Repair shops that refinish distribution transformers and outdoor switch boxes keep telling me the tops are their worst job, with people on steps leaning over wet paint. I want us to sell them an overhead gantry robot cell: a six-axis arm that hangs above the work, runs along a track and sprays lids, roofs and top fittings. Side walls stay a hand job. The transformers weigh up to 900 kg and have their lid 1 m above the base. The boxes are 1.4 m long, 0.8 m wide and 0.9 m high. The gun works 200 to 250 mm off the surface. One of each stands in the cell, and a forklift loads them from one side, so that side must be free of supports. The paint is water-borne, so there's no explosion zone, but overspray settles on everything.

The tool weighs up to 7 kg, with its centre up to 150 mm in front of the flange and 100 mm off its axis, on an ISO 9409-1-31.5-4-M5 face. I need at least 3.6 m of travel at 0.5 m/s. The track may dip 0.5 mm at most as the robot passes, because sealant beads come next. Customers give us 8.5 by 7 m of floor, open gates included, 3.6 m of headroom, and 380 V three-phase at 5 kW. The foreman wants to see over the fence, so 1.2 m at most, with approach distances to ISO 13855. Site cranes lift 1 t.

We'll build twelve a year and it should cost us no more than 75,000 euros each. We're a special-machine builder. At that number there's no money for moulds, only a few thousand euros of tooling in all. The arm has to be our own and not a bought-in robot, so that we control the spares.

# The design

**Getting above a lid without standing in the forklift's way**

The forklift side must be clear, which rules out a bridge on two rows of columns. I put one row behind the work, lay a single beam on it, and run a carriage along the top. A boom across the carriage carries the arm, hanging, 1,050 mm out from the beam's middle.

The moving mass is about 600 kg. With two columns 4.86 m apart, a 350 x 200 x 8 box beam (I = 60·10⁶ mm⁴) dips FL³/48EI = 1.1 mm, which is too much. A third column halves the span to 2,430 mm and brings the dip to about 0.14 mm. The beam lies flat. Upright, it would hold the rails only about 146 mm apart, and flat they stand 296 mm apart, which halves the load that any tipping moment puts on them.

The columns are 350 x 175 x 6 hollow section, each on eight M20 anchors. Beam and columns meet in eight M16 bolts per column. A welded portal would save those plates, but at about 1.1 t it would be too heavy for the site crane. As it is, the beam weldment is the heaviest lift, at about 630 kg.

**What rides with the arm**

The controller could stand on the floor. Then the power, brake and encoder lines of seven motors would all flex in the drag chain. I hang the cabinet from the aisle end of the boom in a tube cage instead. Five lines are left in the chain: mains, cell signals, a second earth, air and paint. The cabinet's door also faces the aisle.

Balance is a bonus. Stretched toward the work, arm, boom and pad put about 180 kg·m on the rails, or 1.8 kN·m. Over 296 mm that's 6 kN, which blocks rated at 38.7 kN would carry anyway. Cage and cabinet, 235 kg at 0.6 m on the other side, bring it down to about 0.4 kN·m.

For the drive, a 40 mm ball screw 5 m long has a critical speed near 15·10⁷ x 35/5000² = 210 rpm, far too slow. I use a helical rack, with a pinion that moves 200 mm a turn. A 1.8 kW servo of 8.6 N·m on a 10 to 1 gearhead gives 0.65 m/s at 1,950 rpm and, after losses, about 2.3 kN. The drive's turning parts act like another 345 kg, so the carriage gains 2300/945 = 2.4 m/s². The gearhead's plate slides across the saddle to set the mesh. At each end a polyurethane buffer takes 410 J. An overrun brings 127 J from the moving mass, 73 J from the turning parts and 120 J from the drive's rated push, 320 J in all. The limit switches cut the drive first, since its peak push of 6 kN would bring about 310 J and overload the buffer.

**Six joints for 7 kg**

The links are 400 mm from shoulder to elbow, then 150 mm of offset and 440 mm of forearm. With the shoulder 135 mm out, the wrist centre reaches 135 + 400 + 465 = 1,000 mm from the J1 axis.

J2 has the worst of it. With the arm level and the tool at its limit, my mass estimates give about 26 kg·m, or 260 N·m. Its cycloidal reducer carries 412 N·m, and the motor could give 5.4 x 121 = 650 N·m, so the reducer sets the limit. J3 needs about 100 N·m of 167. J1 only has to accelerate: 300 N·m on some 25 kg·m² reaches 220°/s in about 0.3 s.

At the wrist the tool's centre lies √(245² + 100²) = 265 mm from the J5 axis, so 7 kg makes 18 N·m. J4 has 34. J5 needs about 19 with the wrist's own weight and has 22. J6 needs 7 of 10.

The harness decides how J1 and J4 are built. A motor in line with J1 would block the middle, so it stands behind on a tail of the base and drives a hollow reducer by belt. Ten cables and hoses pass through a 32 mm bore. J4 has a frameless motor on a hollow shaft for the same reason. J5 and J6 use 60 mm servos lying in the forearm, with belts under side covers. J6's drive goes through the hollow J5 trunnion and a pair of mitre gears. Every motor has a spring-applied brake and an absolute encoder. Water-borne paint allows standard motors, and overspray asks for a sealed door and filtered air on the cabinet. Rails and rack have no covers in the model yet, so covers or scrapers that keep dried paint out of them have to be worked out before release.

**Making twelve a year**

The cost aim settles the arm links. Milled from solid, the lower arm alone would start as a 37 kg block and end mostly as chips. Base, turret, lower arm, elbow and forearm are therefore sand castings in A356, which need only patterns and core boxes. They get about 2° of draft, 3 mm of stock on most machined faces and cores with prints through the openings. The wrist body is small enough to mill from 6061. Shafts and flanges are turned from C45. The three arm covers are printed in nylon powder, since 36 a year never pay for a mould.

The frame is S235 hollow section, sawn, with laser-cut plates. Welding pulls a 5.3 m beam out of line, so its rail and rack strips start at 20 mm. They are milled after straightening and stress relief, down to 15.5 mm. The carriage is treated the same way, and the seats for blocks and arm are cut in one set-up. The fence posts use an extrusion, about 140 m a year with the gate posts, whose die is cheap. Motors, reducers, rails, rack, belts, glass and safety devices are bought.

**Keeping people out behind a low fence**

The fence is 1,080 mm high, of 10 mm glass in slotted posts, with an interlocked gate. The forklift side has a light curtain from 300 to 1,200 mm. Arm and tool reach about 2.44 m from the beam's middle and the curtain's field lies at 4.57 m. That leaves about 2.1 m for the stopping time and for a hand that reaches through.

**Putting it up**

Columns go on levelling screws, and the beam is bolted on. Rails and rack are screwed down and levelled, and only then are the feet grouted. Next come blocks, carriage, track drive, cage and cabinet. The arm is built from the base out on the bench and bolted up with four M16. Cables, fence and stations follow. The J1 belt is changed through a hatch in the base, and a selector on the cabinet's back frees one brake at a time.

**Against the brief**

- Payload 7 kg: met for holding torque on every joint. Fast moves with the full load are to be tested. Tool face: met, four M5 on a 31.5 mm circle round a 20 mm pilot.
- Travel: still missed. The track has 3,870 mm between the limit switches, but only about 2.8 m of the 3.6 m asked for can be used until the box's end is guarded against the cage. Speed: met, 0.65 m/s.
- Track dip: met, about 0.14 mm at mid-span.
- Headroom: met for the frame, 3.22 m to the top of the track motor. Swung right up, the arm could lift the tool to about 3.6 m, so the controller holds arm and tool below 3.5 m.
- Floor: met, about 7.6 by 6.8 m with the gate open. At 6.0 m the fence would stand only 0.92 m from the transformer's lid, 1.5 − 0.92 = 0.58 m too near for a hand that reaches over. Now it stands 1.75 m away, which leaves 250 mm for the stopping path and for what stands out of arm and tool past the lid's end as they spray it. Whether that's enough is to be tested, and 0.2 m of floor is left. Forklift side: free of supports, met, with about 6.4 m clear between the two corner posts. The pallet's runners and the box's beams lie along the forks' way, since bearers across it would make the truck carry both loads hanging. The forks have 250 mm of height between the pallet's floor ties and the transformer's feet, and 90 mm between the cradle's ties and the box. The pallet ends at the cooling tubes, with the transformer's far foot 740 mm in from its front edge. If it were 600 mm longer, that would be 1.34 m, too far for 1.2 m forks. The truck has to keep its wheels off the cable duct in front of the box.
- Heaviest lift: met, about 630 kg.
- Fence height: met, 1,080 mm. Only the console and three curtain posts stand higher than 1.2 m. ISO 13855: to be tested, once the stopping time is measured.
- Supply: 380 V isn't shown yet, and the input range of both amplifiers and the 24 V supply has to be checked against it. The 5 kW average is to be tested, since the two amplifiers can take 6 kW together. The controller caps the two at 4.7 kW, since the 24 V supply can draw another 0.3, and that may slow fast moves.
- Transformer lid, 1.29 m above the floor: met for reach. Held 250 mm off, the upright gun reaches 890 mm from J1. The far edge lies at 820 mm, and its outer corner, past the end of the travel, at 860. With the pallet 150 mm farther from the beam they would lie at 970 and 1,000 mm, and the last strip would need a leaning gun.
- Top fittings: not shown. The conservator's underside lies only 90 mm above the lid, too low for a gun that works 200 mm off, and its flanks and the lifting eyes have to be sprayed from the side, past the masked bushings. Gun paths within the limits of J5 and J6 have to be worked out, and the buyer asked whether what they miss may stay a hand job.
- Box roof: met for reach. The box lies along the track, centred under J1, where half its width is only 400 mm, and its beams put the eaves at 1.10 m. With the nozzle 230 mm above them the wrist hangs 799 mm below the shoulder, and the gun reaches 135 + √(865² − 799²) + 126 = 592 mm from J1. Across the track and 90 mm lower, with the ridge at 1.06 m, it would reach only about 470 mm, and the box would have to be turned end for end. The box ends 1.75 m from the fence, where a hand reaching over needs 1.5 m. Arm and tool stand out past the roof's end as they spray it. Whether that and the stopping path fit into the other 250 mm is to be tested.
- Cost and tooling: not costed. Sand castings, sawn sections, printed covers and bought drives serve the price, but five patterns, eight core boxes and two extrusion dies may well come to more than a few thousand euros. Cell and tooling need quotes, and stock fence profiles would save the dies.

The low fence has a price. At the box's end of the track the arm could reach over it, and at the transformer's end it could come within about 0.6 m of it, so the controller holds keep-out zones at both, and another round the cable tray. A safety-rated position monitor has to back those at the fence by cutting the drives, with room for the stopping path and a hand reaching over. Behind a fence this low ISO 13857 asks for about 1.5 m, which is why the transformer's lid and the box both end 1.75 m from it. Under 1.4 m of height it also wants further protective measures. The risk assessment has to settle whether the position monitor will do, or a higher fence must be asked for.

The cage comes nearer, and there the need is still missed. It hangs down to 0.68 m and passes the back fence at about 0.85 m, so that fence must stand 0.65 m farther out, with gate and console. That takes 7.6 + 0.65 = 8.25 m of the 8.5 m of floor. At the box's end of the track the cage comes within 0.44 m of the fence. Only 0.2 m of floor is left that way, and held 1.5 m off, the cage would leave just 3.87 − 1.06 = 2.81 m of travel. Another guard for that end has to be worked out. With the gun on, J5 is held to −100° to +60° and J6 to ±135° so that hoses and regulator stay clear. The stop pins on J1 to J3 are for teaching speed, not for a full-speed hit, so the controller slows those joints first, and the position monitor has to cut the drives if one nears its pin too fast. That monitor is a need still missed. A module that watches all seven axes, encoders that it can trust and its place in the cabinet have to be worked out.

Under each of the transformer's two feet, two legs of the pallet take the load straight to the floor. On legs at its ends alone, a 50 x 50 x 3 runner would see about 80 MPa at rest, and far more in a hard landing.

The model that follows doesn't have the position monitor, the farther back fence, the guard at the box's end or the covers or scrapers for rails and rack yet. It can't be released before they and the quotes are in.

design.py (build123d, millimetres) builds the pieces and their assembly, and ends with product, the parts list, where each made piece names the folder of its shop programs. Part 1 of 6:

FILE: design.py
"""Overhead track robot cell: a box beam on three columns, a carriage with a boom, an inverted six-axis arm on one
end of the boom and a cage with the controller on the other. x runs across the beam, y along it."""

from collections import namedtuple
from math import acos, asin, atan2, cos, degrees, hypot, pi, radians, sin, sqrt, tan

from build123d import *


UP = (Align.CENTER, Align.CENTER, Align.MIN)
DOWN = (Align.CENTER, Align.CENTER, Align.MAX)
X, Y, Z = Vector(1, 0, 0), Vector(0, 1, 0), Vector(0, 0, 1)


def facing(normal, x=0, y=0, z=0):
    """The plane of a face that looks along the normal."""
    return Plane((x, y, z), x_dir=-Z if normal.X else X, z_dir=normal)


def ring(circle, count, start=0):
    """Points on a bolt circle."""
    turns = [radians(start + k * 360 / count) for k in range(count)]
    return [(circle / 2 * cos(a), circle / 2 * sin(a)) for a in turns]


def corners(x, y):
    return [(a, b) for a in (-x, x) for b in (-y, y)]


def grease_ports(seat, radius):
    """The faces of a reducer's fill and drain ports, on either side of its seat."""
    return [Plane(seat.origin - seat.z_dir * GREASE_DEPTH + way * radius, x_dir=seat.z_dir, z_dir=way) for way in (seat.x_dir, -seat.x_dir)]


# ---- Threads and fits
PITCH = {3: 0.5, 4: 0.7, 5: 0.8, 6: 1, 8: 1.25, 10: 1.5, 12: 1.75, 16: 2, 20: 2.5}
CLEAR = {3: 3.4, 4: 4.5, 5: 5.5, 6: 6.6, 8: 9, 10: 11, 12: 13.5, 16: 17.5, 20: 24}
HEAD = {3: 5.5, 4: 7, 5: 8.5, 6: 10, 8: 13, 10: 16, 12: 18, 16: 24, 20: 30}
SOCKET = {3: 2.5, 4: 3, 5: 4, 6: 5, 8: 6, 10: 8, 12: 10, 16: 14}
KEY = {8: (2, 0.8), 16: (5, 2), 22: (6, 2.5), 32: (10, 3), 35: (10, 3), 50: (8, 2)}  # DIN 6885: width, height over the shaft
SLIP = 0.04  # taken off a spigot
PRESS = 0.02  # taken off a bearing's seat
JOURNAL = 0.004  # added to the radius under a bearing: k5
BOND = 0.03  # added to a seat for retaining compound
BEAM_STOCK, CARRIAGE_STOCK = 4.5, 5.5  # milled off their seats after welding and stress relief
LEAD_IN = 0.5
EDGE_BREAK, FINGER_HOLE = 0.3, 25  # cut edges that a hand or a cable meets are broken, in holes from this size
GROMMET_HOLE = 24
DRAFT = tan(radians(2))
STOCK, END_STOCK = 3, 5.5  # left on castings for machining; more on the ridge of a drafted end

# ---- Columns
COLUMN_PITCH = 2430
COLUMN_YS = (-COLUMN_PITCH, 0, COLUMN_PITCH)
COLUMN = (350, 175, 6)  # across, along, wall
COLUMN_LENGTH = 2440
HAND_HOLE, HAND_HOLE_HEIGHTS = (140, 70), (515, 2090)
COLUMN_TOOLING_ZS = (60, 330, 2425)  # holes that hold the tube on the router's table
COLUMN_OUTLET, COLUMN_OUTLET_D = (-105, 150), 25
GROUT_T = 35
HEAVY_T, GUSSET_T = 25, 15
FOOT, CAP = (660, 460), (460, 350)
CONDUIT_D = 60  # where cables come up through the floor
ANCHORS = corners(285, 195) + corners(95, 195)
LEVELLERS = corners(285, 90)
CAP_BOLTS = corners(203, 135) + corners(203, 45)
CAP_THREAD, PAD_MOUTHS = 16, [facing(Z, x, y, HEAVY_T) for x, y in CAP_BOLTS]
FOOT_GUSSET, CAP_GUSSET, GUSSET_NOSE = (140, 395), (80, 200), 18
FOOT_TOP = GROUT_T + HEAVY_T
COLUMN_TOP = FOOT_TOP + COLUMN_LENGTH

# ---- Beam, rails and rack
BEAM, BEAM_LENGTH, END_PLATE_T = (350, 200, 8), 5288, 6
BEAM_Z = COLUMN_TOP + 2 * HEAVY_T
BEAM_TOP = BEAM_Z + BEAM[1]
STRIP_W, STRIP_BAR = 50, 20
STRIP_T = STRIP_BAR - BEAM_STOCK  # seats are milled flat, with a row of pins for a shoulder
SEAT_Z = BEAM_TOP + STRIP_T
RAIL_X, RAIL_LENGTH, RAIL_W, RAIL_H, RAIL_SINK = 148, 5280, 28, 26, 12  # size 30 profile rail
RAIL_HOLES = [(0, 80 * k - 2600) for k in range(66)]
BLOCK_H, BLOCK_W, BLOCK_HOLES = 42, 90, corners(36, 26)
MODULE, PINION_TEETH, FEED_PER_TURN = 2, 30, 200
PINION_R = FEED_PER_TURN / (2 * pi)
HELIX = acos(MODULE * PINION_TEETH / (2 * PINION_R))
PINION_W, PINION_LIFT, PINION_WASHER = 26, 2, (44, 5)
RACK_LENGTH, RACK_SIDE, RACK_SINK = 5000, 24, 7
RACK_LINE = -14  # pitch line, from the screws
RACK_X = -9
RACK_HOLES = [(0, 125 * k - 2437.5) for k in range(40)]
DATUM_PIN, RACK_PIN, STOP_PIN = (6, 20), (6, 36), (8, 40)  # diameter, length
PIN_DEPTH = 12
RAIL_DATUMS = [((RAIL_W + DATUM_PIN[0]) / 2, 480 * k - 2400) for k in range(11)]  # the master rail is pushed against these
RACK_PINS = [(0, 1000 * k - 2000 + y) for k in range(5) for y in (-468, 468)]  # two in each length
STOP, STOP_Y, STOP_HEAD, STOP_TAIL_H = (70, 80, 96), 2604, 25, 36
STOP_HOLES, STOP_PINS = [(0, -2), (0, 24)], [(-16, 11), (16, 11)]
# A buffer takes 410 J: 600 kg at full speed bring 127 J, the drive's turning parts 73 J, its rated push over the stroke 120 J.
BUFFER_D, BUFFER_L, BUFFER_HEIGHT, BUFFER_STUD = 70, 70, 61, (12, 20)
SWITCH_YS, SWITCH_OUT, SWITCH_ANGLE = (-2400, -2290, 2150), 45, (60, 5, 36)
SWITCH_D, SWITCH_GAP, SWITCH_TAIL = 18, 3, 18  # two nuts set the gap
SWITCH_SCREWS = [(42, -9), (42, 9)]  # below the bracket's top, along the beam
CLIP, CLIPS = (18, 14, 11), [(-2350, 2700), (-2465, 2710), (-2575, 2645), (2230, 2700), (2580, 2700)]
BRACKET, BRACKET_LENGTH = (120, 80, 6), 465
BRACKET_PITCH, BRACKET_HOLE = 570, 30
BRACKET_YS = [BRACKET_PITCH * (k - 4.5) for k in range(10)]
TRAY_X, TRAY = 520, (2 * BRACKET_PITCH - 2, 200, 45, 2)
TRAY_YS = BRACKET_YS[2::2]
TRAY_SCREW_OUT = 78  # the heads stand beside the chain
TRAY_HOLES = [(x, y) for x in (BRACKET_HOLE - BRACKET_PITCH, BRACKET_HOLE, BRACKET_PITCH - BRACKET_HOLE) for y in (-TRAY_SCREW_OUT, TRAY_SCREW_OUT)]
CHAIN_LOOP = 1200  # where the drag chain turns, which leaves it long enough for both buffers
CHAIN_END, CHAIN_END_HOLES, CHAIN_END_AT = (70, 110, 56), [(0, -68), (0, 68)], 290
CHAIN_PITCH, CHAIN_WALL = 65, 8
SENSOR_BOX, SENSOR_BOX_OUT = (50, 50, 40), 90
SENSOR_BOX_SEAT = Plane((SENSOR_BOX_OUT, -BRACKET[0] / 2, 0), x_dir=Z, z_dir=-Y)
JUNCTION_BOX, JUNCTION_BOX_AT = (200, 130, 110), 220
JUNCTION_SIDE, GLAND_NECK = facing(-Y, y=-JUNCTION_BOX[1] / 2), 10
CONDUIT_ENTRIES, CABLE_ENTRIES = [(-76, 75), (-30, 75)], [(20, 75), (60, 75), (-10, 30), (25, 30)]  # along, below the tray
EARTH_ENTRY, EARTH_FLANGE = (88, 95), (14, 2)
EARTH_DROP, BOND_STUD_Y = 150, -420  # both studs lie so far under the beam's top; the second earths the carriage

# ---- Carriage
SADDLE_Z = SEAT_Z + BLOCK_H
SADDLE_PLATE_T = 30
SADDLE_T = SADDLE_PLATE_T - CARRIAGE_STOCK
SADDLE_TOP = SADDLE_Z + SADDLE_T
SADDLE_W, SADDLE_ENDS = 400, (-550, 430)
SADDLE_FACES = [Plane((0, end, SADDLE_T / 2), x_dir=-X * way, z_dir=Y * way) for end, way in zip(SADDLE_ENDS, (-1, 1))]
STRIKER, STRIKER_SCREWS = (140, 70, 10), [(-58, 0), (58, 0)]  # covers the buffer's whole face
STRIKER_LIFT = BUFFER_HEIGHT - BLOCK_H - SADDLE_T / 2
BOOM_Y, BOOM, BOOM_ENDS = 50, (250, 250, 6), (-835, 1300)
BOOM_TOP = SADDLE_TOP + BOOM[1]
BLOCKS = [(x, BOOM_Y + y) for x, y in corners(RAIL_X, 320)]
BLOCK_DATUMS = [(x + (BLOCK_W + DATUM_PIN[0]) / 2, y) for x, y in BLOCKS[:2]]
BRUSH_D = 22
BRUSH_AT = (RACK_X + RACK_LINE - MODULE - BRUSH_D / 2 + 0.5, 300)  # its felt is pressed into the rack's teeth
DRIVE_X, DRIVE_Y = RACK_X + RACK_LINE - PINION_R, -440
CAM_YS, CAM = (-470, 100), (80, 110)  # ears that cover a switch from 59 mm before its buffer until that is flat
DRIVE_PLATE, DRIVE_SCREWS, DRIVE_HOLE, DRIVE_OPENING = (270, 180, 15), corners(114, 65), 13, 150
JACK_BLOCK, JACK_X, JACK_HEIGHT = (20, 40, 20), -212, 9
RIB_X = 70
HARNESS_CLIP, HARNESS_CLIP_XS, HARNESS_Z = (80, 20), (-100, 250, 660), 2977
HARNESS_SEAT = facing(-Y, y=-BOOM[0] / 2, z=HARNESS_Z - SADDLE_TOP - BOOM[1] / 2)  # the boom's side, tapped for the clips' studs
BOOM_PLATE_T, HEAD_BOLTS = 20, [(y, z) for y in (-70, 70) for z in (-58, 95)]
PAD, LUG_T, PAD_SCREWS = (130, 200, 12), 10, corners(48, 70)
ARM_X = 1050
ARM_PAD, ARM_PAD_SHIFT = (410, 300, HEAVY_T - CARRIAGE_STOCK), 55
ARM_Z = SADDLE_TOP - ARM_PAD[2]
GEARHEAD_D, GEARHEAD_L, ADAPTER_L = 142, 120, 52
GEARHEAD_SPIGOT, GEARHEAD_SCREWS, GEARHEAD_SHAFT, GEARHEAD_RATIO = 105, ring(125, 4, 45), 32, 10
GEARHEAD_REACH = SADDLE_TOP + DRIVE_PLATE[2] - SEAT_Z - PINION_LIFT
BUFFER_FACE = STOP_Y - STOP[1] / 2 - BUFFER_L
TRAVEL = (STRIKER[2] - BUFFER_FACE - SADDLE_ENDS[0], BUFFER_FACE - STRIKER[2] - SADDLE_ENDS[1])

# ---- Cage
TUBE, TAPPED_TUBE = (60, 60, 3), (60, 60, 5)
CAGE_W, POST_XS, CAGE_FLOOR = 530, (-825, -345), 740
POST_YS = (BOOM_Y - (CAGE_W - TUBE[0]) / 2, BOOM_Y + (CAGE_W - TUBE[0]) / 2)
POST_TOP = BOOM_TOP + PAD[2] + LUG_T
CAGE_TOP = POST_TOP + TUBE[1]
TOP_RAIL_ENDS, SILL_ENDS = (-855, 400), (-965, -315)
PAD_XS = (POST_XS[1], TOP_RAIL_ENDS[1] - TUBE[0] / 2)
RUNG_ZS = (790, 1360, 2015, 2505)
RUNG_LENGTH = POST_XS[1] - POST_XS[0] - TUBE[0]
TIE_LENGTH = CAGE_W - 2 * TUBE[0]
BRACE_RISE = POST_TOP - RUNG_ZS[-1] - TUBE[1] / 2
BRACE_LEAN = atan2(RUNG_LENGTH, BRACE_RISE) - asin(TUBE[0] / hypot(RUNG_LENGTH, BRACE_RISE))
HEAD_PLATE_H, HEAD_PLATE_T, SHELF_T, ROOF_T = 285, 10, 5, 2
DUCT, DUCT_X, DUCT_ENDS = (140, 60, 2), POST_XS[1], (750, 2865)
DUCT_SCREW_ZS, DUCT_INLETS = (1100, 1800, 2650), [855 + 35 * k for k in range(7)]
DUCT_ACCESS_D = 12

# ---- Cabinet; u runs toward the near end, v up, both from its middle
CABINET_W, CABINET_H, CABINET_ENDS = 400, 1250, (-868, -403)
SKIN_T, LID_T, BACK_T, RETURN, DOOR_DEPTH, DOOR_CORNER = 2, 3, 5, 40, 20, 8
DOOR_GAP = 3  # between the door and the shelf: the floor is so much thicker than the lid
CABINET_X = (sum(CABINET_ENDS) + BACK_T) / 2
CABINET_Z = CAGE_FLOOR + SHELF_T + DOOR_GAP + CABINET_H / 2
CABINET_SCREWS = corners(130, 120)
LOCKS = [(175, v) for v in (-472, 0, 472)]
HINGE_VS, DOOR_OPENS = (-430, 430), 115
STOP_BUTTON_AT, ISOLATOR_AT, PENDANT_SOCKET_AT, HOOK_AT = (30, 565), (-140, 485), (-20, -70), (-85, 330)
HOOK, HOOK_SCREWS = (60, 55, 40, 3), [(-16, 26), (16, 26)]
PENDANT, HANGER_FLARE = (170, 325, 45), 8
Unit = namedtuple("Unit", "size places")
UNITS = {
    "Breaker": Unit((75, 130, 70), [(-100, 490)]),
    "Line filter": Unit((70, 150, 80), [(0, 490)]),
    "Power supply": Unit((60, 130, 120), [(100, 490)]),
    "Contactor": Unit((45, 80, 90), [(-120, 290), (-50, 290)]),
    "Safety relay": Unit((45, 100, 115), [(20, 290)]),
    "Terminal strip": Unit((80, 30, 45), [(-15, 186)]),
    "Motion controller": Unit((80, 170, 170), [(110, 280)]),
    "Arm amplifier": Unit((290, 260, 220), [(0, 0)]),
    "Track amplifier": Unit((100, 180, 180), [(-95, -280)]),
    "Braking resistor": Unit((120, 40, 50), [(70, -390)]),
}
UNIT_FOOT_T, UNIT_EAR = 3, 9
BOARD, BOARD_AT, BOARD_HOLES, BOARD_LIFT = (150, 110, 1.6), (65, -250), corners(70, 50), 10
BOARD_SUPPLY, BOARD_ENABLES, BOARD_FEEDBACK = (-56, 45), [(21, 45), (38, 45)], (55, 45)
BOARD_COMMANDS, BOARD_RELEASE, BOARD_BRAKES = (-30, 25), (30, 25), [(19 * (k - 3), -43) for k in range(7)]
RELEASE_SELECTOR_AT, RELEASE_BUTTON_AT = (-130, 186), (-85, 186)  # free one brake at a time, from outside the back
FAN_AT, FAN, FAN_HOLES = (-85, -500), (120, 25), corners(52.5, 52.5)
FILTER, FILTER_SCREWS, FILTER_GRIP, AIR_WAY = (150, 24), corners(68, 68), 5, 112
GLANDS, POWER_GLAND = [(135, -550), (100, -550), (135, -500), (100, -500), (55, -500)], (55, -550)
DOOR_SEAL, DOOR_SEAL_INSET, SEAL_RAIL_H = (12, 22), 4, 30  # the seal's width and free height
EARTH_INSIDE, EARTH_OUTSIDE, EARTH_ON_DOOR, EARTHS_ON_SHELF = (10, -525), (12, -560), (-140, 250), (30, -170)

Servo = namedtuple("Servo", "frame stator brake encoder spigot circle screw shaft reach flange")
TRACK_SERVO = Servo(180, 110, 48, 42, 114.3, 200, 12, 35, 60, 18)
ARM_SERVO = Servo(130, 85, 45, 30, 110, 145, 8, 22, 50, 12)
BASE_SERVO = Servo(100, 90, 35, 25, 95, 115, 6, 16, 45, 10)
WRIST_SERVO = Servo(60, 50, 22, 16, 50, 70, 4, 8, 28, 7)
WRIST_PLUG, WRIST_KEY_L = (-11, 27, 80), 10  # the mouth of its flat keyed plug
Reducer = namedtuple("Reducer", "flange_d flange_t holes screw body depth height output_d output_holes output_screw shaft bore reach")
J1_GEAR = Reducer(180, 16, ring(162, 12, 15), 8, 144, 35, 42, 124, ring(92, 8, 22.5), 10, 50, 39, 34)
J2_GEAR = Reducer(180, 16, ring(162, 12, 15), 8, 144, 35, 42, 124, ring(92, 8, 22.5), 10, 36, 0, 68)
J3_GEAR = Reducer(145, 14, ring(131, 12, 15), 6, 116, 30, 37, 100, ring(72, 8, 22.5), 8, 36, 0, 153)
J4_GEAR = Reducer(95, 8, ring(84, 12, 15), 3, 74, 25, 19, 62, ring(40, 8, 22.5), 4, 26, 19, 48)
J5_GEAR = Reducer(80, 6, ring(71, 8, 22.5), 3, 62, 10, 18, 50, ring(27, 6), 4, 8, 0, 28)
J6_GEAR = Reducer(71, 6, ring(64, 8, 22.5), 3, 56, 12, 16, 40, ring(23, 6), 4, 11, 0, 44)
CYCLOIDS, GREASE_DEPTH = {"J1": J1_GEAR, "J2": J2_GEAR, "J3": J3_GEAR}, 16  # their fill and drain ports lie so far under the flange
OUTPUT_PROUD = 5
RATIO = {"J1": 60, "J2": 121, "J3": 121, "J4": 80, "J5": 80, "J6": 80}
Pulley = namedtuple("Pulley", "pitch teeth width hub_d hub_l bore screw flanges")  # a driven pulley is open on the side from which its belt goes on
J1_SMALL, J1_LARGE = Pulley(5, 24, 20, 30, 10, 16, 4, (0, 1)), Pulley(5, 48, 20, 66, 10, 50, 4, (1,))
WRIST_PULLEY = Pulley(3, 24, 12, 18, 6, 8, 3, (0,))
MOTOR_PULLEY = WRIST_PULLEY._replace(flanges=(0, 1))
CORD_DEPTH = 0.12  # of the pitch: the belt's cords lie so far above a pulley's teeth
MITRE_MODULE, MITRE_TEETH, MITRE_BACK, MITRE_ROOM = 1.25, 20, 25, 30

# ---- Arm: each link is drawn as if the arm stood upright, reaching along +x
SHOULDER_OUT, SHOULDER_UP, LOWER_ARM, ELBOW_OFFSET, FOREARM, WRIST = 135, 405, 400, 150, 440, 95
POSE = {"J1": 10, "J2": -68, "J3": 68, "J4": 0, "J5": -90, "J6": 0}
LIMITS = {"J1": (-170, 170), "J2": (-90, 155), "J3": (-196, 80), "J4": (-200, 200), "J5": (-135, 135), "J6": (-360, 360)}
WALL = 8
BASE_FOOT, BASE_FOOT_T, BASE_BOLTS, BASE_DOWELS = 280, 22, corners(110, 110), [(0, -124), (0, 124)]
DOWEL_HEAD, DOWEL_PROUD = 12, 16
BASE_DATUM = facing(X, BASE_FOOT / 2 - STOCK)
BASE_R, BASE_DECK, BASE_DECK_T, BASE_TOP = 100, 150, 16, 189
BASE_CORE_RS = (94, 85)  # at the foot and under the deck: the wall grows from 13 to 18 toward its riser
BASE_TAIL, BASE_TAIL_W, BASE_TAIL_H, BASE_TAIL_ROOT, BASE_SPOT_FACE = 250, 136, 100, 115, 114
J1_CENTRES = 176.5  # a 535 mm belt
J1_PLATE, J1_PLATE_SCREWS, J1_TAKE_UP, J1_OPENING = (112, 130, 6), corners(25, 57), 3, 80
J1_SEAT = facing(-Z, z=BASE_DECK + J1_GEAR.height)
J1_CASE = Plane(J1_SEAT.origin, x_dir=Y, z_dir=-Z)
J1_DECK = facing(Z, -J1_CENTRES, 0, BASE_TAIL_H)
J1_MOTOR = J1_DECK.offset(J1_PLATE[2])
J1_BELT_Z = J1_MOTOR.origin.Z - BASE_SERVO.reach
HATCH_SEATS = [Plane((-170, side * (BASE_TAIL_W / 2 - 5), 62), x_dir=-X * side, z_dir=Y * side) for side in (-1, 1)]  # power; signals and hoses
HATCH, HATCH_SCREWS = (104, 46, 11), corners(61, 21)
HATCH_FLAT, HATCH_FLAT_SHIFTS = (160, 88, 11), [(-10, 9), (10, 9)]
SOCKET_PLATE, POWER_CUTOUT, POWER_SCREWS = (132, 66, 6), (82, 35, 3), corners(51.5, 16)  # heavy-duty connector, size 16 B
POWER_FLANGE_T, POWER_HOUSING_H, POWER_ENTRY = 5, 29, (74, 0, 72)
SIGNAL_AT, HOSES_AT, J1_GLANDS_AT = (-33, 0), [(-1, -12), (-1, 12)], [(30, -11), (30, 14)]
POWER_FACE, SIGNAL_FACE = (hatch.offset(SOCKET_PLATE[2]) for hatch in HATCH_SEATS)
TURRET_TOP, EAR_R = 282, 98
J1_TUBE, J1_TUBE_ENDS = (35, 1.5), (53, 285)
# The harness in that tube: J2 and J3 power, air and paint, J4 to J6, camera, J3 and J2 encoders
STRANDS, STRAND_DS = ring(20, 2, -90) + ring(22, 2) + corners(8.5, 8) + ring(6.4, 2), (10, 10, 8, 8, 7, 7, 7, 5, 5, 5)
ARM_SIDE = 90  # from the arm's middle plane to the lower arm's seats
SHOULDER = facing(Y, SHOULDER_OUT, 0, SHOULDER_UP)
J2_SEAT = facing(Y, SHOULDER_OUT, ARM_SIDE - J2_GEAR.height, SHOULDER_UP)
J2_MOTOR = facing(-Y, SHOULDER_OUT, -30, SHOULDER_UP)
HUB_FLOOR, HUB_TOP, HUB_PARTING = 14, 74, 36
Hub = namedtuple("Hub", "x r skirt opening cove gear")  # the cove keeps the wall full under the rounded shoulder
HUBS = (Hub(0, 104, 38, 114, 28, J2_GEAR), Hub(LOWER_ARM, 86, 24, 114, 14, J3_GEAR))
HUB_CAP_D, HUB_CAP_T, HUB_CAP_SCREWS = 140, 3, ring(127, 4, 45)
CLAMP_PAD, CLAMP_PAD_D = Plane((0, HUBS[0].r + 4, HUB_PARTING), x_dir=Z, z_dir=Y), 28
GUIDE = (66, 12, 3)  # of the flat harness guide: inside width and height, wall
RING_PAD = Plane((230, 61, HUB_PARTING), x_dir=Z, z_dir=Y)
HARNESS_RING, HOSE_RING = (40, 34, 24), (28, 22, 18)  # outside, inside, height of its middle
BARREL_R, HOUSING_R, REAR_FACE_R, HOUSING_ENDS = 84, 77, 73, (-45, 85)
J3_SEAT = facing(Y, y=ARM_SIDE - J3_GEAR.height)
J3_MOTOR = facing(-Y, y=-110)
J4_SEAT = facing(X, HOUSING_ENDS[1], 0, ELBOW_OFFSET)
J4_REAR = facing(-X, HOUSING_ENDS[0], 0, ELBOW_OFFSET)
ELBOW_RING_SEAT, HOSE_RING_SEAT = facing(-Z, 0, -70, 2 - BARREL_R), Plane((BARREL_R - 2, -70, 0), x_dir=Y, z_dir=X)
TURRET_PORTS, ELBOW_PORTS = grease_ports(J1_CASE, BASE_R - 2) + grease_ports(J2_SEAT, EAR_R - 3), grease_ports(J3_SEAT, BARREL_R - 2)
# Hard stops: a sleeved pin on one link meets cast lugs on the next, just beyond the range
STOP_PIN_D, OVERRUN = 22, 1.3
STOP_THREAD = {"J1": 16, "J2": 16, "J3": 12}
STOP_COLLAR_D, STOP_BOSS_D = {12: 18, 16: 21}, {12: 26, 16: 32}  # by thread
J1_STOP, J1_FIN = facing(Z, 113, 0, BASE_TOP - 8), (121, 12, 40)  # the fin's reach, thickness, height
Stop = namedtuple("Stop", "radius angle reach thickness start")
J2_STOP, J3_STOP = Stop(119, 212.5, 126, 16, -38), Stop(102, -8, 108, 14, -21)
J2_STOP_SEAT, J3_STOP_SEAT = (facing(Y, x + stop.radius * sin(radians(stop.angle)), y, z + stop.radius * cos(radians(stop.angle)))
                              for stop, (x, y, z) in ((J2_STOP, J2_SEAT.origin), (J3_STOP, (0, 66, 0))))
STATOR_D, STATOR_L, STATOR_DEPTH = 70, 18, 34
WINDING_D, WINDING_GAP = 66, 1.5  # the end turns, and the air round them for 400 V
WINDING_ROOM = WINDING_D + 2 * WINDING_GAP
SHIELD_T, SHIELD_SCREWS, BRAKE_SCREWS, BRAKE_L, ENCODER_L = 12, ring(88, 4), ring(60, 3, 90), 24, 18
RING_UNIT_D, RING_PILOT, STEADY_T = 72, (50, 1), 2  # of the J4 brake and encoder, and the plate behind them
ENCODER_Z = SHIELD_T + BRAKE_L
STEADY_Z = ENCODER_Z + ENCODER_L
BRAKE_HUB_ENDS, BRAKE_HEXAGON, ENCODER_RING = (9, ENCODER_Z + 2), 30, (41, 7)
ENCODER_SCREW_Z = BRAKE_HUB_ENDS[1] + ENCODER_RING[1] / 2
SHIELD_LEAD_WAY = ring(58, 1, 30)
SHIELD_OUTSIDE = [(34.98 - LEAD_IN, -4), (34.98, -4 + LEAD_IN), (34.98, 0), (51, 0), (51, SHIELD_T - LEAD_IN), (51 - LEAD_IN, SHIELD_T),
                  (39.5, SHIELD_T), (39.5, SHIELD_T + 2.5)]
SHIELD_SEAT = 18.505  # 37 H7 with no shoulder: the 6805's outer ring floats, as the J4 reducer locates the shaft
SHIELD_INSIDE = [(SHIELD_SEAT + LEAD_IN, -4), (SHIELD_SEAT, -4 + LEAD_IN), (SHIELD_SEAT, SHIELD_T),
                 (RING_UNIT_D / 2, SHIELD_T), (RING_UNIT_D / 2, SHIELD_T + 2), (RING_UNIT_D / 2 + LEAD_IN, SHIELD_T + 2.5)]  # pilot of the brake
ROTOR_SHAFT_OUTSIDE = [(18.5, -100), (19, -99.5), (19, -39), (22, -39), (22, -35), (19.98, -35), (19.98, -15.5), (19.5, -15),
                       (14, -15), (14, 2), (12.5 + JOURNAL, 2), (12.5 + JOURNAL, 9), (12.49, 10), (12.49, 47.5), (12, 48)]
ROTOR_SHAFT_INSIDE = [(13.5, -100), (13, -99.5), (13, -82), (9.5, -82), (9.5, 48)]
ROTOR_SHAFT_SCREW, J4_INPUT_FLAT, ROTOR_FLAT, ROTOR_FLAT_START = -92, 12, 11.5, 11  # flats, from the axis
J4_TUBE, J4_TUBE_ENDS = (16, 1), (-109, 121)
REAR_COVER_R, REAR_COVER_L, REAR_COVER_SCREWS, COVER_WALL, COVER_FLANGE = 56, 125, ring(126, 4, 45), 3, 5
REAR_INLET, REAR_BOSS_T, WRIST_SOCKET_L = REAR_COVER_L - 30, 9, 36
REAR_SOCKETS = [Plane((x, y, REAR_INLET), x_dir=Z, z_dir=(x, y, 0)) for turn in (30, 0, -30) for x, y in ring(2 * REAR_COVER_R + 2, 1, turn)]  # J4 to J6
FOREARM_SEAT = HOUSING_ENDS[1] + J4_GEAR.height
FOREARM_FLOOR = 10
# Lofted limbs: along, half width, half height, fullness, shift across
TURRET_NECK = [(215, 30, 30, 3, 55), (255, 48, 33, 3, 82), (295, 62, 29, 3.5, 110), (335, 68, 26, 4, 128), (375, 72, 25, 4, SHOULDER_OUT)]
LOWER_ARM_ROWS = [(50, 80, 30, 4), (125, 68, 32, 4), (200, 58, 32, 3.5), (280, 55, 31, 3.5), (360, 64, 30, 4)]
# The lower arm's wall grows from 10 in the middle to 14 at the hubs, so that it freezes toward their risers
LOWER_ARM_ROOM = [(70, 60, 15, 4), (135, 54, 19, 4), (200, 47, 22, 3.5), (275, 42, 19, 3.5), (345, 44, 14, 4)]
ELBOW_NECK = [(48, 52, 44, 3, 8), (80, 50, 42, 3, 14), (112, 54, 44, 3, 20)]
FOREARM_ROWS = [(88, 74, 74, 2), (116, 74, 73, 2), (144, 68, 66, 2.5), (172, 61, 58, 4.5), (200, 58, 54, 7)]
FOREARM_ROOM = [(117, 64, 64, 2), (146, 57, 57, 2.5), (175, 46, 49, 4.5), (204, 44, 46, 6)]
FOREARM_RIM = Plane((FOREARM_ROWS[0][0], 0, 0), x_dir=Y, z_dir=-X)
FOREARM_HALF, FOREARM_FLAT, NOSE_R = 52, 170, 57
FORK_HALF, FORK_START, FORK_HOLE = 38, 350, 50
FOREARM_RING_SEAT = facing(Z, 215, 0, 58)
J5_CENTRES, J6_CENTRES, PULLEY_LIFT = 133.5, 207, 10.5  # 339 and 486 mm belts
J5_SIDE, J6_SIDE = facing(Y, FOREARM, FOREARM_HALF), facing(-Y, FOREARM, -FOREARM_HALF)
J5_SEAT = facing(-Y, FOREARM, FOREARM_HALF)
J5_WINDOW, J6_WINDOW = facing(Y, FOREARM - J5_CENTRES, FOREARM_HALF), facing(-Y, FOREARM - J6_CENTRES, -FOREARM_HALF)
WINDOW = (64, 64)
MOTOR_PLATE, MOTOR_PLATE_SCREWS = (100, 66, 3), corners(41, 20)
SIDE_COVER_R, SIDE_COVER_L, SIDE_COVER_H = 48, 267, 33
SIDE_COVER_SCREWS = [(x, z) for x in (-235, -60) for z in (-41, 41)]
WRIST_HALF, WRIST_BORE, WRIST_FLOOR, WRIST_NECK = 36, 36, 8, 40
WRIST_SEAT = FOREARM_HALF - J5_GEAR.height
J6_SEAT = facing(X, 55)
TRUNNION_SEAT, TRUNNION_SCREWS = facing(-Y, y=-WRIST_HALF), ring(45, 4, 45)
TRUNNION_BEARING, CROSS_BEARING, ROTOR_BEARING = (55, 72, 9), (8, 19, 6), (25, 37, 7)  # 6811, 698, 6805
TRUNNION_OUTSIDE = [(17.5, -10), (17.98, -9.5), (17.98, 0), (27, 0), (27.5 + JOURNAL, 0.5), (27.5 + JOURNAL, 14), (29.5, 14), (29.5, 17)]  # journal of a 6811
CROSS_SEAT, CROSS_JOURNAL = (CROSS_BEARING[1] + BOND) / 2, (CROSS_BEARING[0] + JOURNAL) / 2  # bearings so small have play for one tight ring only
TRUNNION_INSIDE = [(10, -10), (CROSS_SEAT, -9.5), (CROSS_SEAT, -4), (8, -4), (8, 10.8), (CROSS_SEAT, 10.8), (CROSS_SEAT, 16.5), (10, 17)]  # seats of two 698
CROSS_SHAFT_OUTSIDE = [(3.5, -25), (3.99, -24.5), (3.99, -11), (CROSS_JOURNAL, -10), (CROSS_JOURNAL, -4), (5.25, -4),
                       (5.25, 11), (CROSS_JOURNAL, 11), (CROSS_JOURNAL, 17), (3.99, 18), (3.99, 43.5), (3.5, 44)]
KEY_SEATS = [facing(X, 4 + KEY[8][1] - KEY[8][0], 0, z) for z in (-18, 36)]  # their floors, on the cross shaft
ADAPTER_D, ADAPTER_T, ADAPTER_GRIP, FLANGE_SCREWS = 53, 9, 4.5, ring(46, 6)
ADAPTER_SPIGOT, ADAPTER_BODY, ADAPTER_STEP = (ADAPTER_D - SLIP) / 2, ADAPTER_D / 2 - 0.5, ADAPTER_T - 4
ADAPTER_OUTSIDE = [(ADAPTER_BODY, -2), (ADAPTER_BODY, ADAPTER_STEP), (ADAPTER_SPIGOT, ADAPTER_STEP), (ADAPTER_SPIGOT, ADAPTER_T - LEAD_IN),
                   (ADAPTER_D / 2 - LEAD_IN, ADAPTER_T)]
FLANGE_L = WRIST - J6_SEAT.origin.X - J6_GEAR.height - ADAPTER_T
FLANGE_OUTSIDE = [(28.5, -2), (28.5, 4.5), (28, 5), (20, 5), (20, FLANGE_L - LEAD_IN), (20 - LEAD_IN, FLANGE_L)]
FLANGE_PILOTS, CENTRING_SHANK = ((ADAPTER_D, 2), (20, 6)), 16
TOOL_SCREWS, TOOL_DOWEL = ring(31.5, 4, 45), ring(31.5, 1)  # ISO 9409-1-31.5-4-M5

# ---- Tool: x forward, z away from the flange
TOOL_PLATE_ENDS, TOOL_PLATE_W, TOOL_PLATE_T = (-80, 315), 70, 8
TOOL_BOX, TOOL_BOX_ENDS = (80, 100, 5), (-55, 110)
CAMERA_ARM_ENDS, CAMERA_ARM_W, CAMERA_ARM_T = (30, 270), 36, 8
GUN_SCREWS, CAMERA_SCREWS = [(48, 0), (88, 0)], [(205, 0), (255, 0)]
REGULATOR_X, REGULATOR_D, GAUGE_X = 165, 42, 295
REGULATOR_SCREWS = [(REGULATOR_X - 32, 0), (REGULATOR_X + 32, 0)]
GUN_Z = TOOL_PLATE_T + TOOL_BOX[1] + CAMERA_ARM_T
GUN_H, GUN_AXIS_Z, NOZZLE_AT = 55, 37, (126, 0, 68)
TOOL_RING_X = 85
VALVE, VALVE_COIL, VALVE_SCREWS = (55, 36, 22), 30, [(-18, 0), (18, 0)]
VALVE_SEAT = facing(-Y, 72, TOOL_BOX[0] / 2 - TOOL_BOX[2], -10)  # inside the box, from its middle

# ---- Fence, console and stations
FENCE_H, FENCE_POST, PANE_H, PANE_T, PANE_SLOT, GASKET_T = 1060, 50, 1048, 10, 12, 2
FENCE_FOOT, FENCE_FOOT_HOLES = (140, 140, 10), corners(48, 48)
POST_SCREWS, SINK = corners(16, 16), {8: 18.5, 10: 23}
FENCE_X, FENCE_YS = -1850, (-3830, -2440, -390, 700, 2750)  # both ends stand 1750 from the work, out of a hand's reach
FENCE_XS = (200, 2250, 4300)  # both sides run on to the loading side, 1800 beyond the tool's reach (ISO 13855)
FENCE_POSTS = [(x, FENCE_YS[0]) for x in FENCE_XS[::-1]] + [(FENCE_X, y) for y in FENCE_YS] + [(x, FENCE_YS[-1]) for x in FENCE_XS]
GATE_POSTS = [(FENCE_X, y) for y in FENCE_YS[2:4]]  # of its switch, of its hinges
PANE_SPANS = (2050, 1090, 1390)
GATE_GAP, GATE_LIFT, GATE_OPENS, GATE_AXIS, GATE_ZS = 10, 20, 90, (-38, -30), (180, 880)
GATE_W = PANE_SPANS[1] - FENCE_POST - 2 * GATE_GAP
SLOT_FLOOR, GATE_SCREWS, GATE_LEAF_T, GATE_SWITCH_T = facing(-X, PANE_SLOT - FENCE_POST / 2), [(-22, 0), (22, 0)], 4, 20
TOP_CHANNEL = (24, 16, 8)  # wide, high, depth of its groove
YELLOW_POST, YELLOW_FOOT, YELLOW_FOOT_HOLES = (100, 100, 5), (220, 220, 10), corners(85, 85)
CONSOLE_AT, CONSOLE_POST_L = (-1630, -260), 1150
CURTAIN_POST_AT, CURTAIN_POST_L = (CONSOLE_AT[0], 1850), 1350  # in line with the sender
Curtain = namedtuple("Curtain", "size z outlet")
GATE_CURTAIN, LOADING_CURTAIN = Curtain((36, 620, 70), 790, -420), Curtain((36, 920, 70), 750, -570)  # the second's field runs from 300 to 1200
LOADING_X = FENCE_XS[-1] + (FENCE_FOOT[0] + YELLOW_FOOT[0]) / 2 + 5
CONSOLE_L, CONSOLE_D, CONSOLE_H, CONSOLE_LIP, CONSOLE_LEAN, CONSOLE_T = 400, 240, 250, 70, 20, 2
CONSOLE_SHIFT = (35, 130)
CONSOLE_FLOOR_T = 6
PALLET_AT, PALLET, PALLET_TUBE, PALLET_BOX = (1550, -1570), (1000, 1310, 300), (50, 50, 3), 330
TRANSFORMER_FEET = (-200, 200)  # they lie across the pallet's inner runners, with a leg under each crossing
CRADLE_BEAM, CRADLE_LENGTH, CRADLE_LEG, CRADLE_OVERHANG, CRADLE_HOLE_PITCH = (80, 150, 4), 900, 110, 130, 140
CRADLE_HOLE = 24
BOX_AT = (ARM_X, 300)
CRADLE_BEAMS, CRADLE_TIE_XS = [(BOX_AT[0], BOX_AT[1] + y) for y in (-500, 500)], (900, 1200)  # the forks pass over the ties
CRADLE_LEGS = [[(x + k * (CRADLE_LENGTH / 2 - CRADLE_OVERHANG), y) for k in (-1, 0, 1)] for x, y in CRADLE_BEAMS]
FLOOR_DUCT, FLOOR_DUCT_LENGTH, FLOOR_DUCT_OUTLET = (80, 45, 3), 2600, -880
FLOOR_DUCT_HOLES, ANCHOR_LUG = [(-1150, 0), (1150, 0)], (60, 60, 10)
FLOOR_DUCTS = [(700, -400), (320, 280), (400, 1740)]
CROSS_DUCT_X, CROSS_DUCT_HOLES = 1580, [(0, -500), (0, 500)]
CROSS_DUCT_ENDS = (FLOOR_DUCTS[1][1] + FLOOR_DUCT[0] / 2, FLOOR_DUCTS[2][1] - FLOOR_DUCT[0] / 2)


# ======== Features; each acts on the part or sketch that is being built

def outline(points):
    """A polygon; a third number rounds that corner."""
    with BuildSketch() as shape:
        Polygon(*[p[:2] for p in points], align=None)
        for x, y, radius in (p for p in points if len(p) == 3):
            fillet(shape.vertices().sort_by_distance((x, y, 0))[0], radius)
    return shape.sketch


def turned(points, plane=Plane.XY, mode=Mode.ADD):
    """Revolves (radius, height) points about the plane's normal."""
    half = Plane(plane.origin, x_dir=plane.x_dir, z_dir=-plane.y_dir) * outline(points)
    revolve(half, Axis(plane.origin, plane.z_dir), mode=mode)


def disc(d, low, high, bore=0, plane=Plane.XY, mode=Mode.ADD):
    turned([(bore / 2, low), (d / 2, low), (d / 2, high), (bore / 2, high)], plane, mode)


def holes(plane, points, d, depth):
    with Locations(plane), Locations(*points):
        Cylinder(d / 2, depth, align=DOWN, mode=Mode.SUBTRACT)


def seat(plane, d, depth):
    """A bore with a lead-in at its mouth."""
    turned([(0, 0), (d / 2 + LEAD_IN, 0), (d / 2, -LEAD_IN), (d / 2, -depth), (0, -depth)], plane, Mode.SUBTRACT)


def tapped_boss(plane, thread, depth, spot):
    """A tapped hole in a spot face, on the raw skin of a casting."""
    holes(plane.offset(4), CENTRE, spot, 4)
    holes(plane, CENTRE, thread, depth)


def block(xs, ys, zs, radius=0, mode=Mode.ADD):
    """A box between two x, two y and two z, with its upright edges rounded."""
    with BuildSketch(Plane.XY.offset(zs[0])) as plan, Locations((sum(xs) / 2, sum(ys) / 2)):
        if radius:
            RectangleRounded(span(xs), span(ys), radius)
        else:
            Rectangle(span(xs), span(ys))
    extrude(plan.sketch, zs[1] - zs[0], mode=mode)


def key(shaft, low, high, play=0, mode=Mode.ADD):
    width, proud = KEY[shaft]
    block((shaft / 2 - 2, shaft / 2 + proud + play), about(width), (low, high), mode=mode)


def keyed_bore(shaft, low, high):
    disc(shaft, low, high, mode=Mode.SUBTRACT)
    if shaft in KEY:
        key(shaft, low, high, 0.3, Mode.SUBTRACT)


def limb(rows, plane=Plane.XY, until=None):
    """Lofts a cast limb along the plane's x through rows (along, half width, half height, fullness, shift across).
    Fullness 2 is an ellipse, 7 nearly a rectangle. The sides lean in from the plane, which is the parting.
    With until, the last section runs on straight."""
    sections = []
    for along, w, h, n, *shift in rows:
        halves = []
        for side in (1, -1):
            turns = [pi * k / 16 for k in range(17)]
            unit = [(cos(t) / r, sin(t) / r) for t in turns for r in [(abs(cos(t)) ** n + abs(sin(t)) ** n) ** (1 / n)]]
            points = [Vector(along, sum(shift) + u * (w - v * h * DRAFT), side * v * h) for u, v in unit]
            ways = [Vector(0, -DRAFT, way * side) * (points[1] - points[0]).length for way in (1, -1)]
            halves.append(Edge.make_spline(points, ways, parameters=list(range(17)), scale=False))
        sections.append(plane * Wire(halves))
    add(Solid.make_loft(sections))
    if until:
        extrude(Face(sections[-1]), until - rows[-1][0], dir=plane.x_dir)


def core_bar(width, height, ends, plane=Plane.YZ):
    """A straight core along the plane's normal, with draft from its middle."""
    w, h = width / 2, height / 2
    section = outline([(w + h * DRAFT, 0), (w, h, 4), (-w, h, 4), (-w - h * DRAFT, 0), (-w, -h, 4), (w, -h, 4)])
    extrude(plane.offset(ends[0]) * section, span(ends))


def span(ends):
    return ends[1] - ends[0]


def about(size):
    return -size / 2, size / 2


def top(height):
    return Plane.XY.offset(height)


CENTRE = [(0, 0)]


def break_edges(part):
    """Chamfers a plate's outline, and the openings that take a finger, on both faces."""
    faces = part.faces().sort_by(Axis.Z)
    rims = [wire for face in (faces[0], faces[-1]) for wire in face.wires() if wire.length > pi * FINGER_HOLE]
    chamfer([edge for wire in rims for edge in wire.edges()], EDGE_BREAK)


def plate(width, length, thickness, *patterns, radius=4, broken=False):
    """A cut plate on z = 0 with patterns of through holes (points, diameter)."""
    with BuildPart() as part:
        block(about(width), about(length), (0, thickness), radius)
        for points, d in patterns:
            holes(top(thickness), points, d, thickness)
        if broken:
            break_edges(part)
    return part.part


def hollow(section, length, plane=Plane.XY):
    """A length of cold-formed hollow section along the plane's normal, with the edges of its ends broken."""
    w, h, wall = section
    with BuildPart() as part:
        with BuildSketch(plane):
            RectangleRounded(w, h, 2 * wall)
            RectangleRounded(w - 2 * wall, h - 2 * wall, wall, mode=Mode.SUBTRACT)
        extrude(amount=length)
        chamfer(part.faces().filter_by(plane).edges(), EDGE_BREAK)
    return part.part


def channel(length, width, height, t, plane=Plane.YZ):
    """Sheet folded to a U that lies on z = 0; the inside radius is one thickness."""
    w = width / 2
    section = outline([(-w, height), (-w, 0, 2 * t), (w, 0, 2 * t), (w, height), (w - t, height), (w - t, t, t), (t - w, t, t), (t - w, height)])
    extrude(plane * section, length / 2, both=True)


def gusset(width, height):
    with BuildPart() as part:
        extrude(outline([(0, 0), (width, 0), (width, GUSSET_NOSE), (GUSSET_NOSE, height), (0, height)]), GUSSET_T / 2, both=True)
        break_edges(part)
    return part.part


def unit_holes(size):
    return [(0, v) for v in about(size[1] + 2 * UNIT_EAR)]


def shifted(points, *places):
    return [(x + u, y + v) for u, v in places for x, y in points]


# ======== Columns and beam

def make_column_tube():
    with BuildPart() as part:
        add(hollow(COLUMN, COLUMN_LENGTH))
        with BuildSketch(Plane.YZ), Locations(*[(0, z) for z in HAND_HOLE_HEIGHTS]):
            SlotOverall(*HAND_HOLE, rotation=90)
        extrude(amount=COLUMN[0], both=True, mode=Mode.SUBTRACT)
        sides = part.faces().sort_by(Axis.X)
        chamfer([edge for side in (sides[0], sides[-1]) for hole in side.inner_wires() for edge in hole.edges()], EDGE_BREAK)
        holes(facing(-Y, y=-COLUMN[1] / 2), [COLUMN_OUTLET], COLUMN_OUTLET_D, COLUMN[2])
        holes(Plane.YZ.offset(COLUMN[0] / 2), [(0, z) for z in COLUMN_TOOLING_ZS], CLEAR[6], COLUMN[0])
    return part.part


def make_foot_plate():
    return plate(*FOOT, HEAVY_T, (ANCHORS, CLEAR[20]), (LEVELLERS, 16), (CENTRE, CONDUIT_D), radius=15, broken=True)


def make_foot_gusset():
    return gusset(*FOOT_GUSSET)


def make_cap_gusset():
    return gusset(*CAP_GUSSET)


def make_cap_plate():
    return plate(*CAP, HEAVY_T, (CAP_BOLTS, CLEAR[CAP_THREAD]), radius=12, broken=True)


def make_beam_pad():
    with BuildPart() as part:
        add(plate(*CAP, HEAVY_T, radius=12, broken=True))
        for mouth in PAD_MOUTHS:
            seat(mouth, CAP_THREAD, HEAVY_T)
    return part.part


def make_beam_tube():
    """Lies along y with its top at z = 0."""
    with BuildPart() as part:
        add(hollow(BEAM, BEAM_LENGTH, facing(Y, 0, -BEAM_LENGTH / 2, -BEAM[1] / 2)))
        for y in SWITCH_YS:
            holes(facing(-X, -BEAM[0] / 2, y, STRIP_T), SWITCH_SCREWS, 5, BEAM[2])
        for y, z in CLIPS:
            holes(facing(-X, -BEAM[0] / 2, y, z - BEAM_TOP), CENTRE, 6, BEAM[2])
    return part.part


def make_beam_end_plate():
    return plate(*BEAM[:2], END_PLATE_T, ([(0, -80)], 6), radius=2 * BEAM[2], broken=True)  # the hole vents the welded box


def make_rail_strip():
    return plate(STRIP_W, BEAM_LENGTH, STRIP_T, (RAIL_HOLES, 8), radius=0, broken=True)


def make_master_rail_strip():
    return plate(STRIP_W, BEAM_LENGTH, STRIP_T, (RAIL_HOLES, 8), (RAIL_DATUMS, DATUM_PIN[0]), radius=0, broken=True)


def make_rack_strip():
    def under_stops(points):
        return [(x, end * (STOP_Y + y)) for end in (-1, 1) for x, y in points]
    return plate(STRIP_W, BEAM_LENGTH, STRIP_T, (shifted(RACK_HOLES, (RACK_X, 0)), 6), (shifted(RACK_PINS, (RACK_X, 0)), RACK_PIN[0]),
                 (under_stops(STOP_HOLES), 12), (under_stops(STOP_PINS), STOP_PIN[0]), radius=0, broken=True)


def make_end_stop():
    w, length, h = STOP
    with BuildPart() as part:
        add(plate(w, length, STOP_TAIL_H, (STOP_HOLES, CLEAR[12]), (STOP_PINS, STOP_PIN[0]), radius=0))
        block(about(w), (-length / 2, STOP_HEAD - length / 2), (0, h))
        holes(facing(-Y, 0, -length / 2, BUFFER_HEIGHT), CENTRE, BUFFER_STUD[0], STOP_HEAD)
    return part.part


def make_switch_bracket():
    leg, wall, length = SWITCH_ANGLE
    with BuildPart() as part:
        block((0, leg), (0, wall), about(length))
        block((0, wall), (0, leg), about(length))
        holes(facing(-Y), SWITCH_SCREWS, CLEAR[5], wall)
        holes(facing(-X, y=SWITCH_OUT), CENTRE, SWITCH_D + 0.5, wall)
    return part.part


def make_tray_bracket():
    with BuildPart() as part:
        add(hollow(BRACKET, BRACKET_LENGTH, Plane.YZ))
        holes(top(BRACKET[1] / 2), shifted(corners(TRAY_SCREW_OUT, BRACKET_HOLE), (TRAY_X - BEAM[0] / 2, 0)), 6, BRACKET[2])
        holes(SENSOR_BOX_SEAT, unit_holes(SENSOR_BOX), 5, BRACKET[2])
    return part.part


def make_chain_tray():
    with BuildPart() as part:
        channel(*TRAY)
        chamfer(part.faces().filter_by(Plane.YZ).edges() + part.edges().filter_by(Axis.X).group_by(Axis.Z)[-1], EDGE_BREAK)
        holes(top(TRAY[3]), TRAY_HOLES, 8, TRAY[3])
        holes(top(TRAY[3]), shifted(CHAIN_END_HOLES, (CHAIN_END_AT, 0)) + shifted(unit_holes(JUNCTION_BOX), (JUNCTION_BOX_AT, 0)), CLEAR[5], TRAY[3])
    return part.part

# ======== Carriage

def make_saddle():
    with BuildPart() as part:
        block(about(SADDLE_W), SADDLE_ENDS, (0, SADDLE_T), 15)
        for y in CAM_YS:
            with Locations((-SADDLE_W / 2, y, 0)):
                Box(*CAM, SADDLE_T, align=UP)
        holes(top(SADDLE_T), shifted(BLOCK_HOLES, *BLOCKS), CLEAR[10], SADDLE_T)
        holes(top(SADDLE_T), [(DRIVE_X, DRIVE_Y)], DRIVE_OPENING, SADDLE_T)
        holes(top(SADDLE_T), shifted(DRIVE_SCREWS, (DRIVE_X, DRIVE_Y)) + [BRUSH_AT], 10, SADDLE_T)
        holes(top(SADDLE_T), BLOCK_DATUMS, DATUM_PIN[0], SADDLE_T)
        for face in SADDLE_FACES:
            holes(face, STRIKER_SCREWS, 8, 22)
        break_edges(part)
    return part.part


def make_striker():
    return plate(*STRIKER, (shifted(STRIKER_SCREWS, (0, -STRIKER_LIFT)), CLEAR[8]))


def make_drive_plate():
    """Its wide holes let it slide across the rack to set the mesh."""
    with BuildPart() as part:
        add(plate(*DRIVE_PLATE, (GEARHEAD_SCREWS, CLEAR[10]), (DRIVE_SCREWS, DRIVE_HOLE), radius=10))
        seat(top(DRIVE_PLATE[2]), GEARHEAD_SPIGOT, DRIVE_PLATE[2])
    return part.part


def make_pinion_washer():
    with BuildPart() as part:
        disc(PINION_WASHER[0], 0, PINION_WASHER[1], CLEAR[8])
    return part.part


def make_jack_block():
    with BuildPart() as part:
        Box(*JACK_BLOCK, align=UP)
        holes(facing(X, JACK_BLOCK[0] / 2, 0, JACK_HEIGHT), CENTRE, 8, JACK_BLOCK[0])
    return part.part


def make_boom_tube():
    with BuildPart() as part:
        add(hollow(BOOM, span(BOOM_ENDS), Plane.YZ.offset(BOOM_ENDS[0])))
        holes(top(BOOM[1] / 2), [(TRAY_X + across, 0) for _, across in CHAIN_END_HOLES], 5, BOOM[2])
        holes(HARNESS_SEAT, [(x, 0) for x in HARNESS_CLIP_XS], 6, BOOM[2])
    return part.part


def make_boom_flange():
    return plate(*BOOM[:2], BOOM_PLATE_T, (HEAD_BOLTS, 16), radius=2 * BOOM[2])


def make_boom_cap():
    return plate(*BOOM[:2], END_PLATE_T, ([(0, -105)], 6), radius=2 * BOOM[2])


def make_boom_pad():
    return plate(*PAD, (PAD_SCREWS, 10), radius=8)


def make_arm_pad():
    centre = (-ARM_PAD_SHIFT, 0)
    return plate(*ARM_PAD, (shifted(BASE_BOLTS, centre), 16), (shifted(BASE_DOWELS, centre), DOWEL_HEAD), radius=15, broken=True)


# ======== Cage

def make_cage_post():
    return hollow(TUBE, POST_TOP - CAGE_FLOOR)


def make_duct_post():
    with BuildPart() as part:
        add(hollow(TAPPED_TUBE, POST_TOP - CAGE_FLOOR))
        holes(facing(-Y, y=-TUBE[1] / 2), [(0, z - CAGE_FLOOR) for z in DUCT_SCREW_ZS], 5, TAPPED_TUBE[2])
    return part.part


def make_cage_top_rail():
    return hollow(TUBE, span(TOP_RAIL_ENDS))


def make_cage_sill():
    return hollow(TUBE, span(SILL_ENDS))


def make_cage_rung():
    return hollow(TUBE, RUNG_LENGTH)


def make_cage_tie():
    return hollow(TUBE, TIE_LENGTH)


def make_cage_brace():
    length, cut = BRACE_RISE / cos(BRACE_LEAN), Vector(sin(BRACE_LEAN), 0, cos(BRACE_LEAN))
    with BuildPart() as part:
        add(hollow(TUBE, length + 2 * TUBE[0], top(-length / 2 - TUBE[0])))
        split(bisect_by=Plane((0, 0, length / 2), z_dir=cut), keep=Keep.BOTTOM)
        split(bisect_by=Plane((0, 0, -length / 2), z_dir=cut), keep=Keep.TOP)
    return part.part


def make_cage_lug():
    return plate(*PAD[:2], LUG_T, (PAD_SCREWS, 12), radius=8)


def make_head_plate():
    boom_middle = BOOM_TOP - BOOM[1] / 2 - (CAGE_TOP - HEAD_PLATE_H / 2)
    return plate(CAGE_W, HEAD_PLATE_H, HEAD_PLATE_T, (shifted(HEAD_BOLTS, (0, boom_middle)), CLEAR[16]), radius=6, broken=True)


def make_cage_shelf():
    return plate(span(SILL_ENDS), TIE_LENGTH - 4, SHELF_T, (shifted(CABINET_SCREWS, (CABINET_X - sum(SILL_ENDS) / 2, 0)), 7.5), broken=True)


def make_cage_roof():
    over_lugs = shifted(PAD_SCREWS, *[(x - sum(TOP_RAIL_ENDS) / 2, 0) for x in PAD_XS])
    length = span(TOP_RAIL_ENDS) - 20
    return plate(length, CAGE_W - 20, ROOF_T, ([p for p in over_lugs if p[0] < length / 2], 30), broken=True)


def make_cable_duct():
    with BuildPart() as part:
        add(hollow(DUCT, span(DUCT_ENDS)))
        screws = [(0, z - DUCT_ENDS[0]) for z in DUCT_SCREW_ZS]
        holes(facing(-Y, y=-DUCT[1] / 2), screws, CLEAR[5], DUCT[1])
        holes(facing(-Y, y=-DUCT[1] / 2), screws, DUCT_ACCESS_D, DUCT[2])
        holes(facing(X, DUCT[0] / 2), [(DUCT_ENDS[0] - z, 0) for z in DUCT_INLETS], GROMMET_HOLE, DUCT[2])
    return part.part
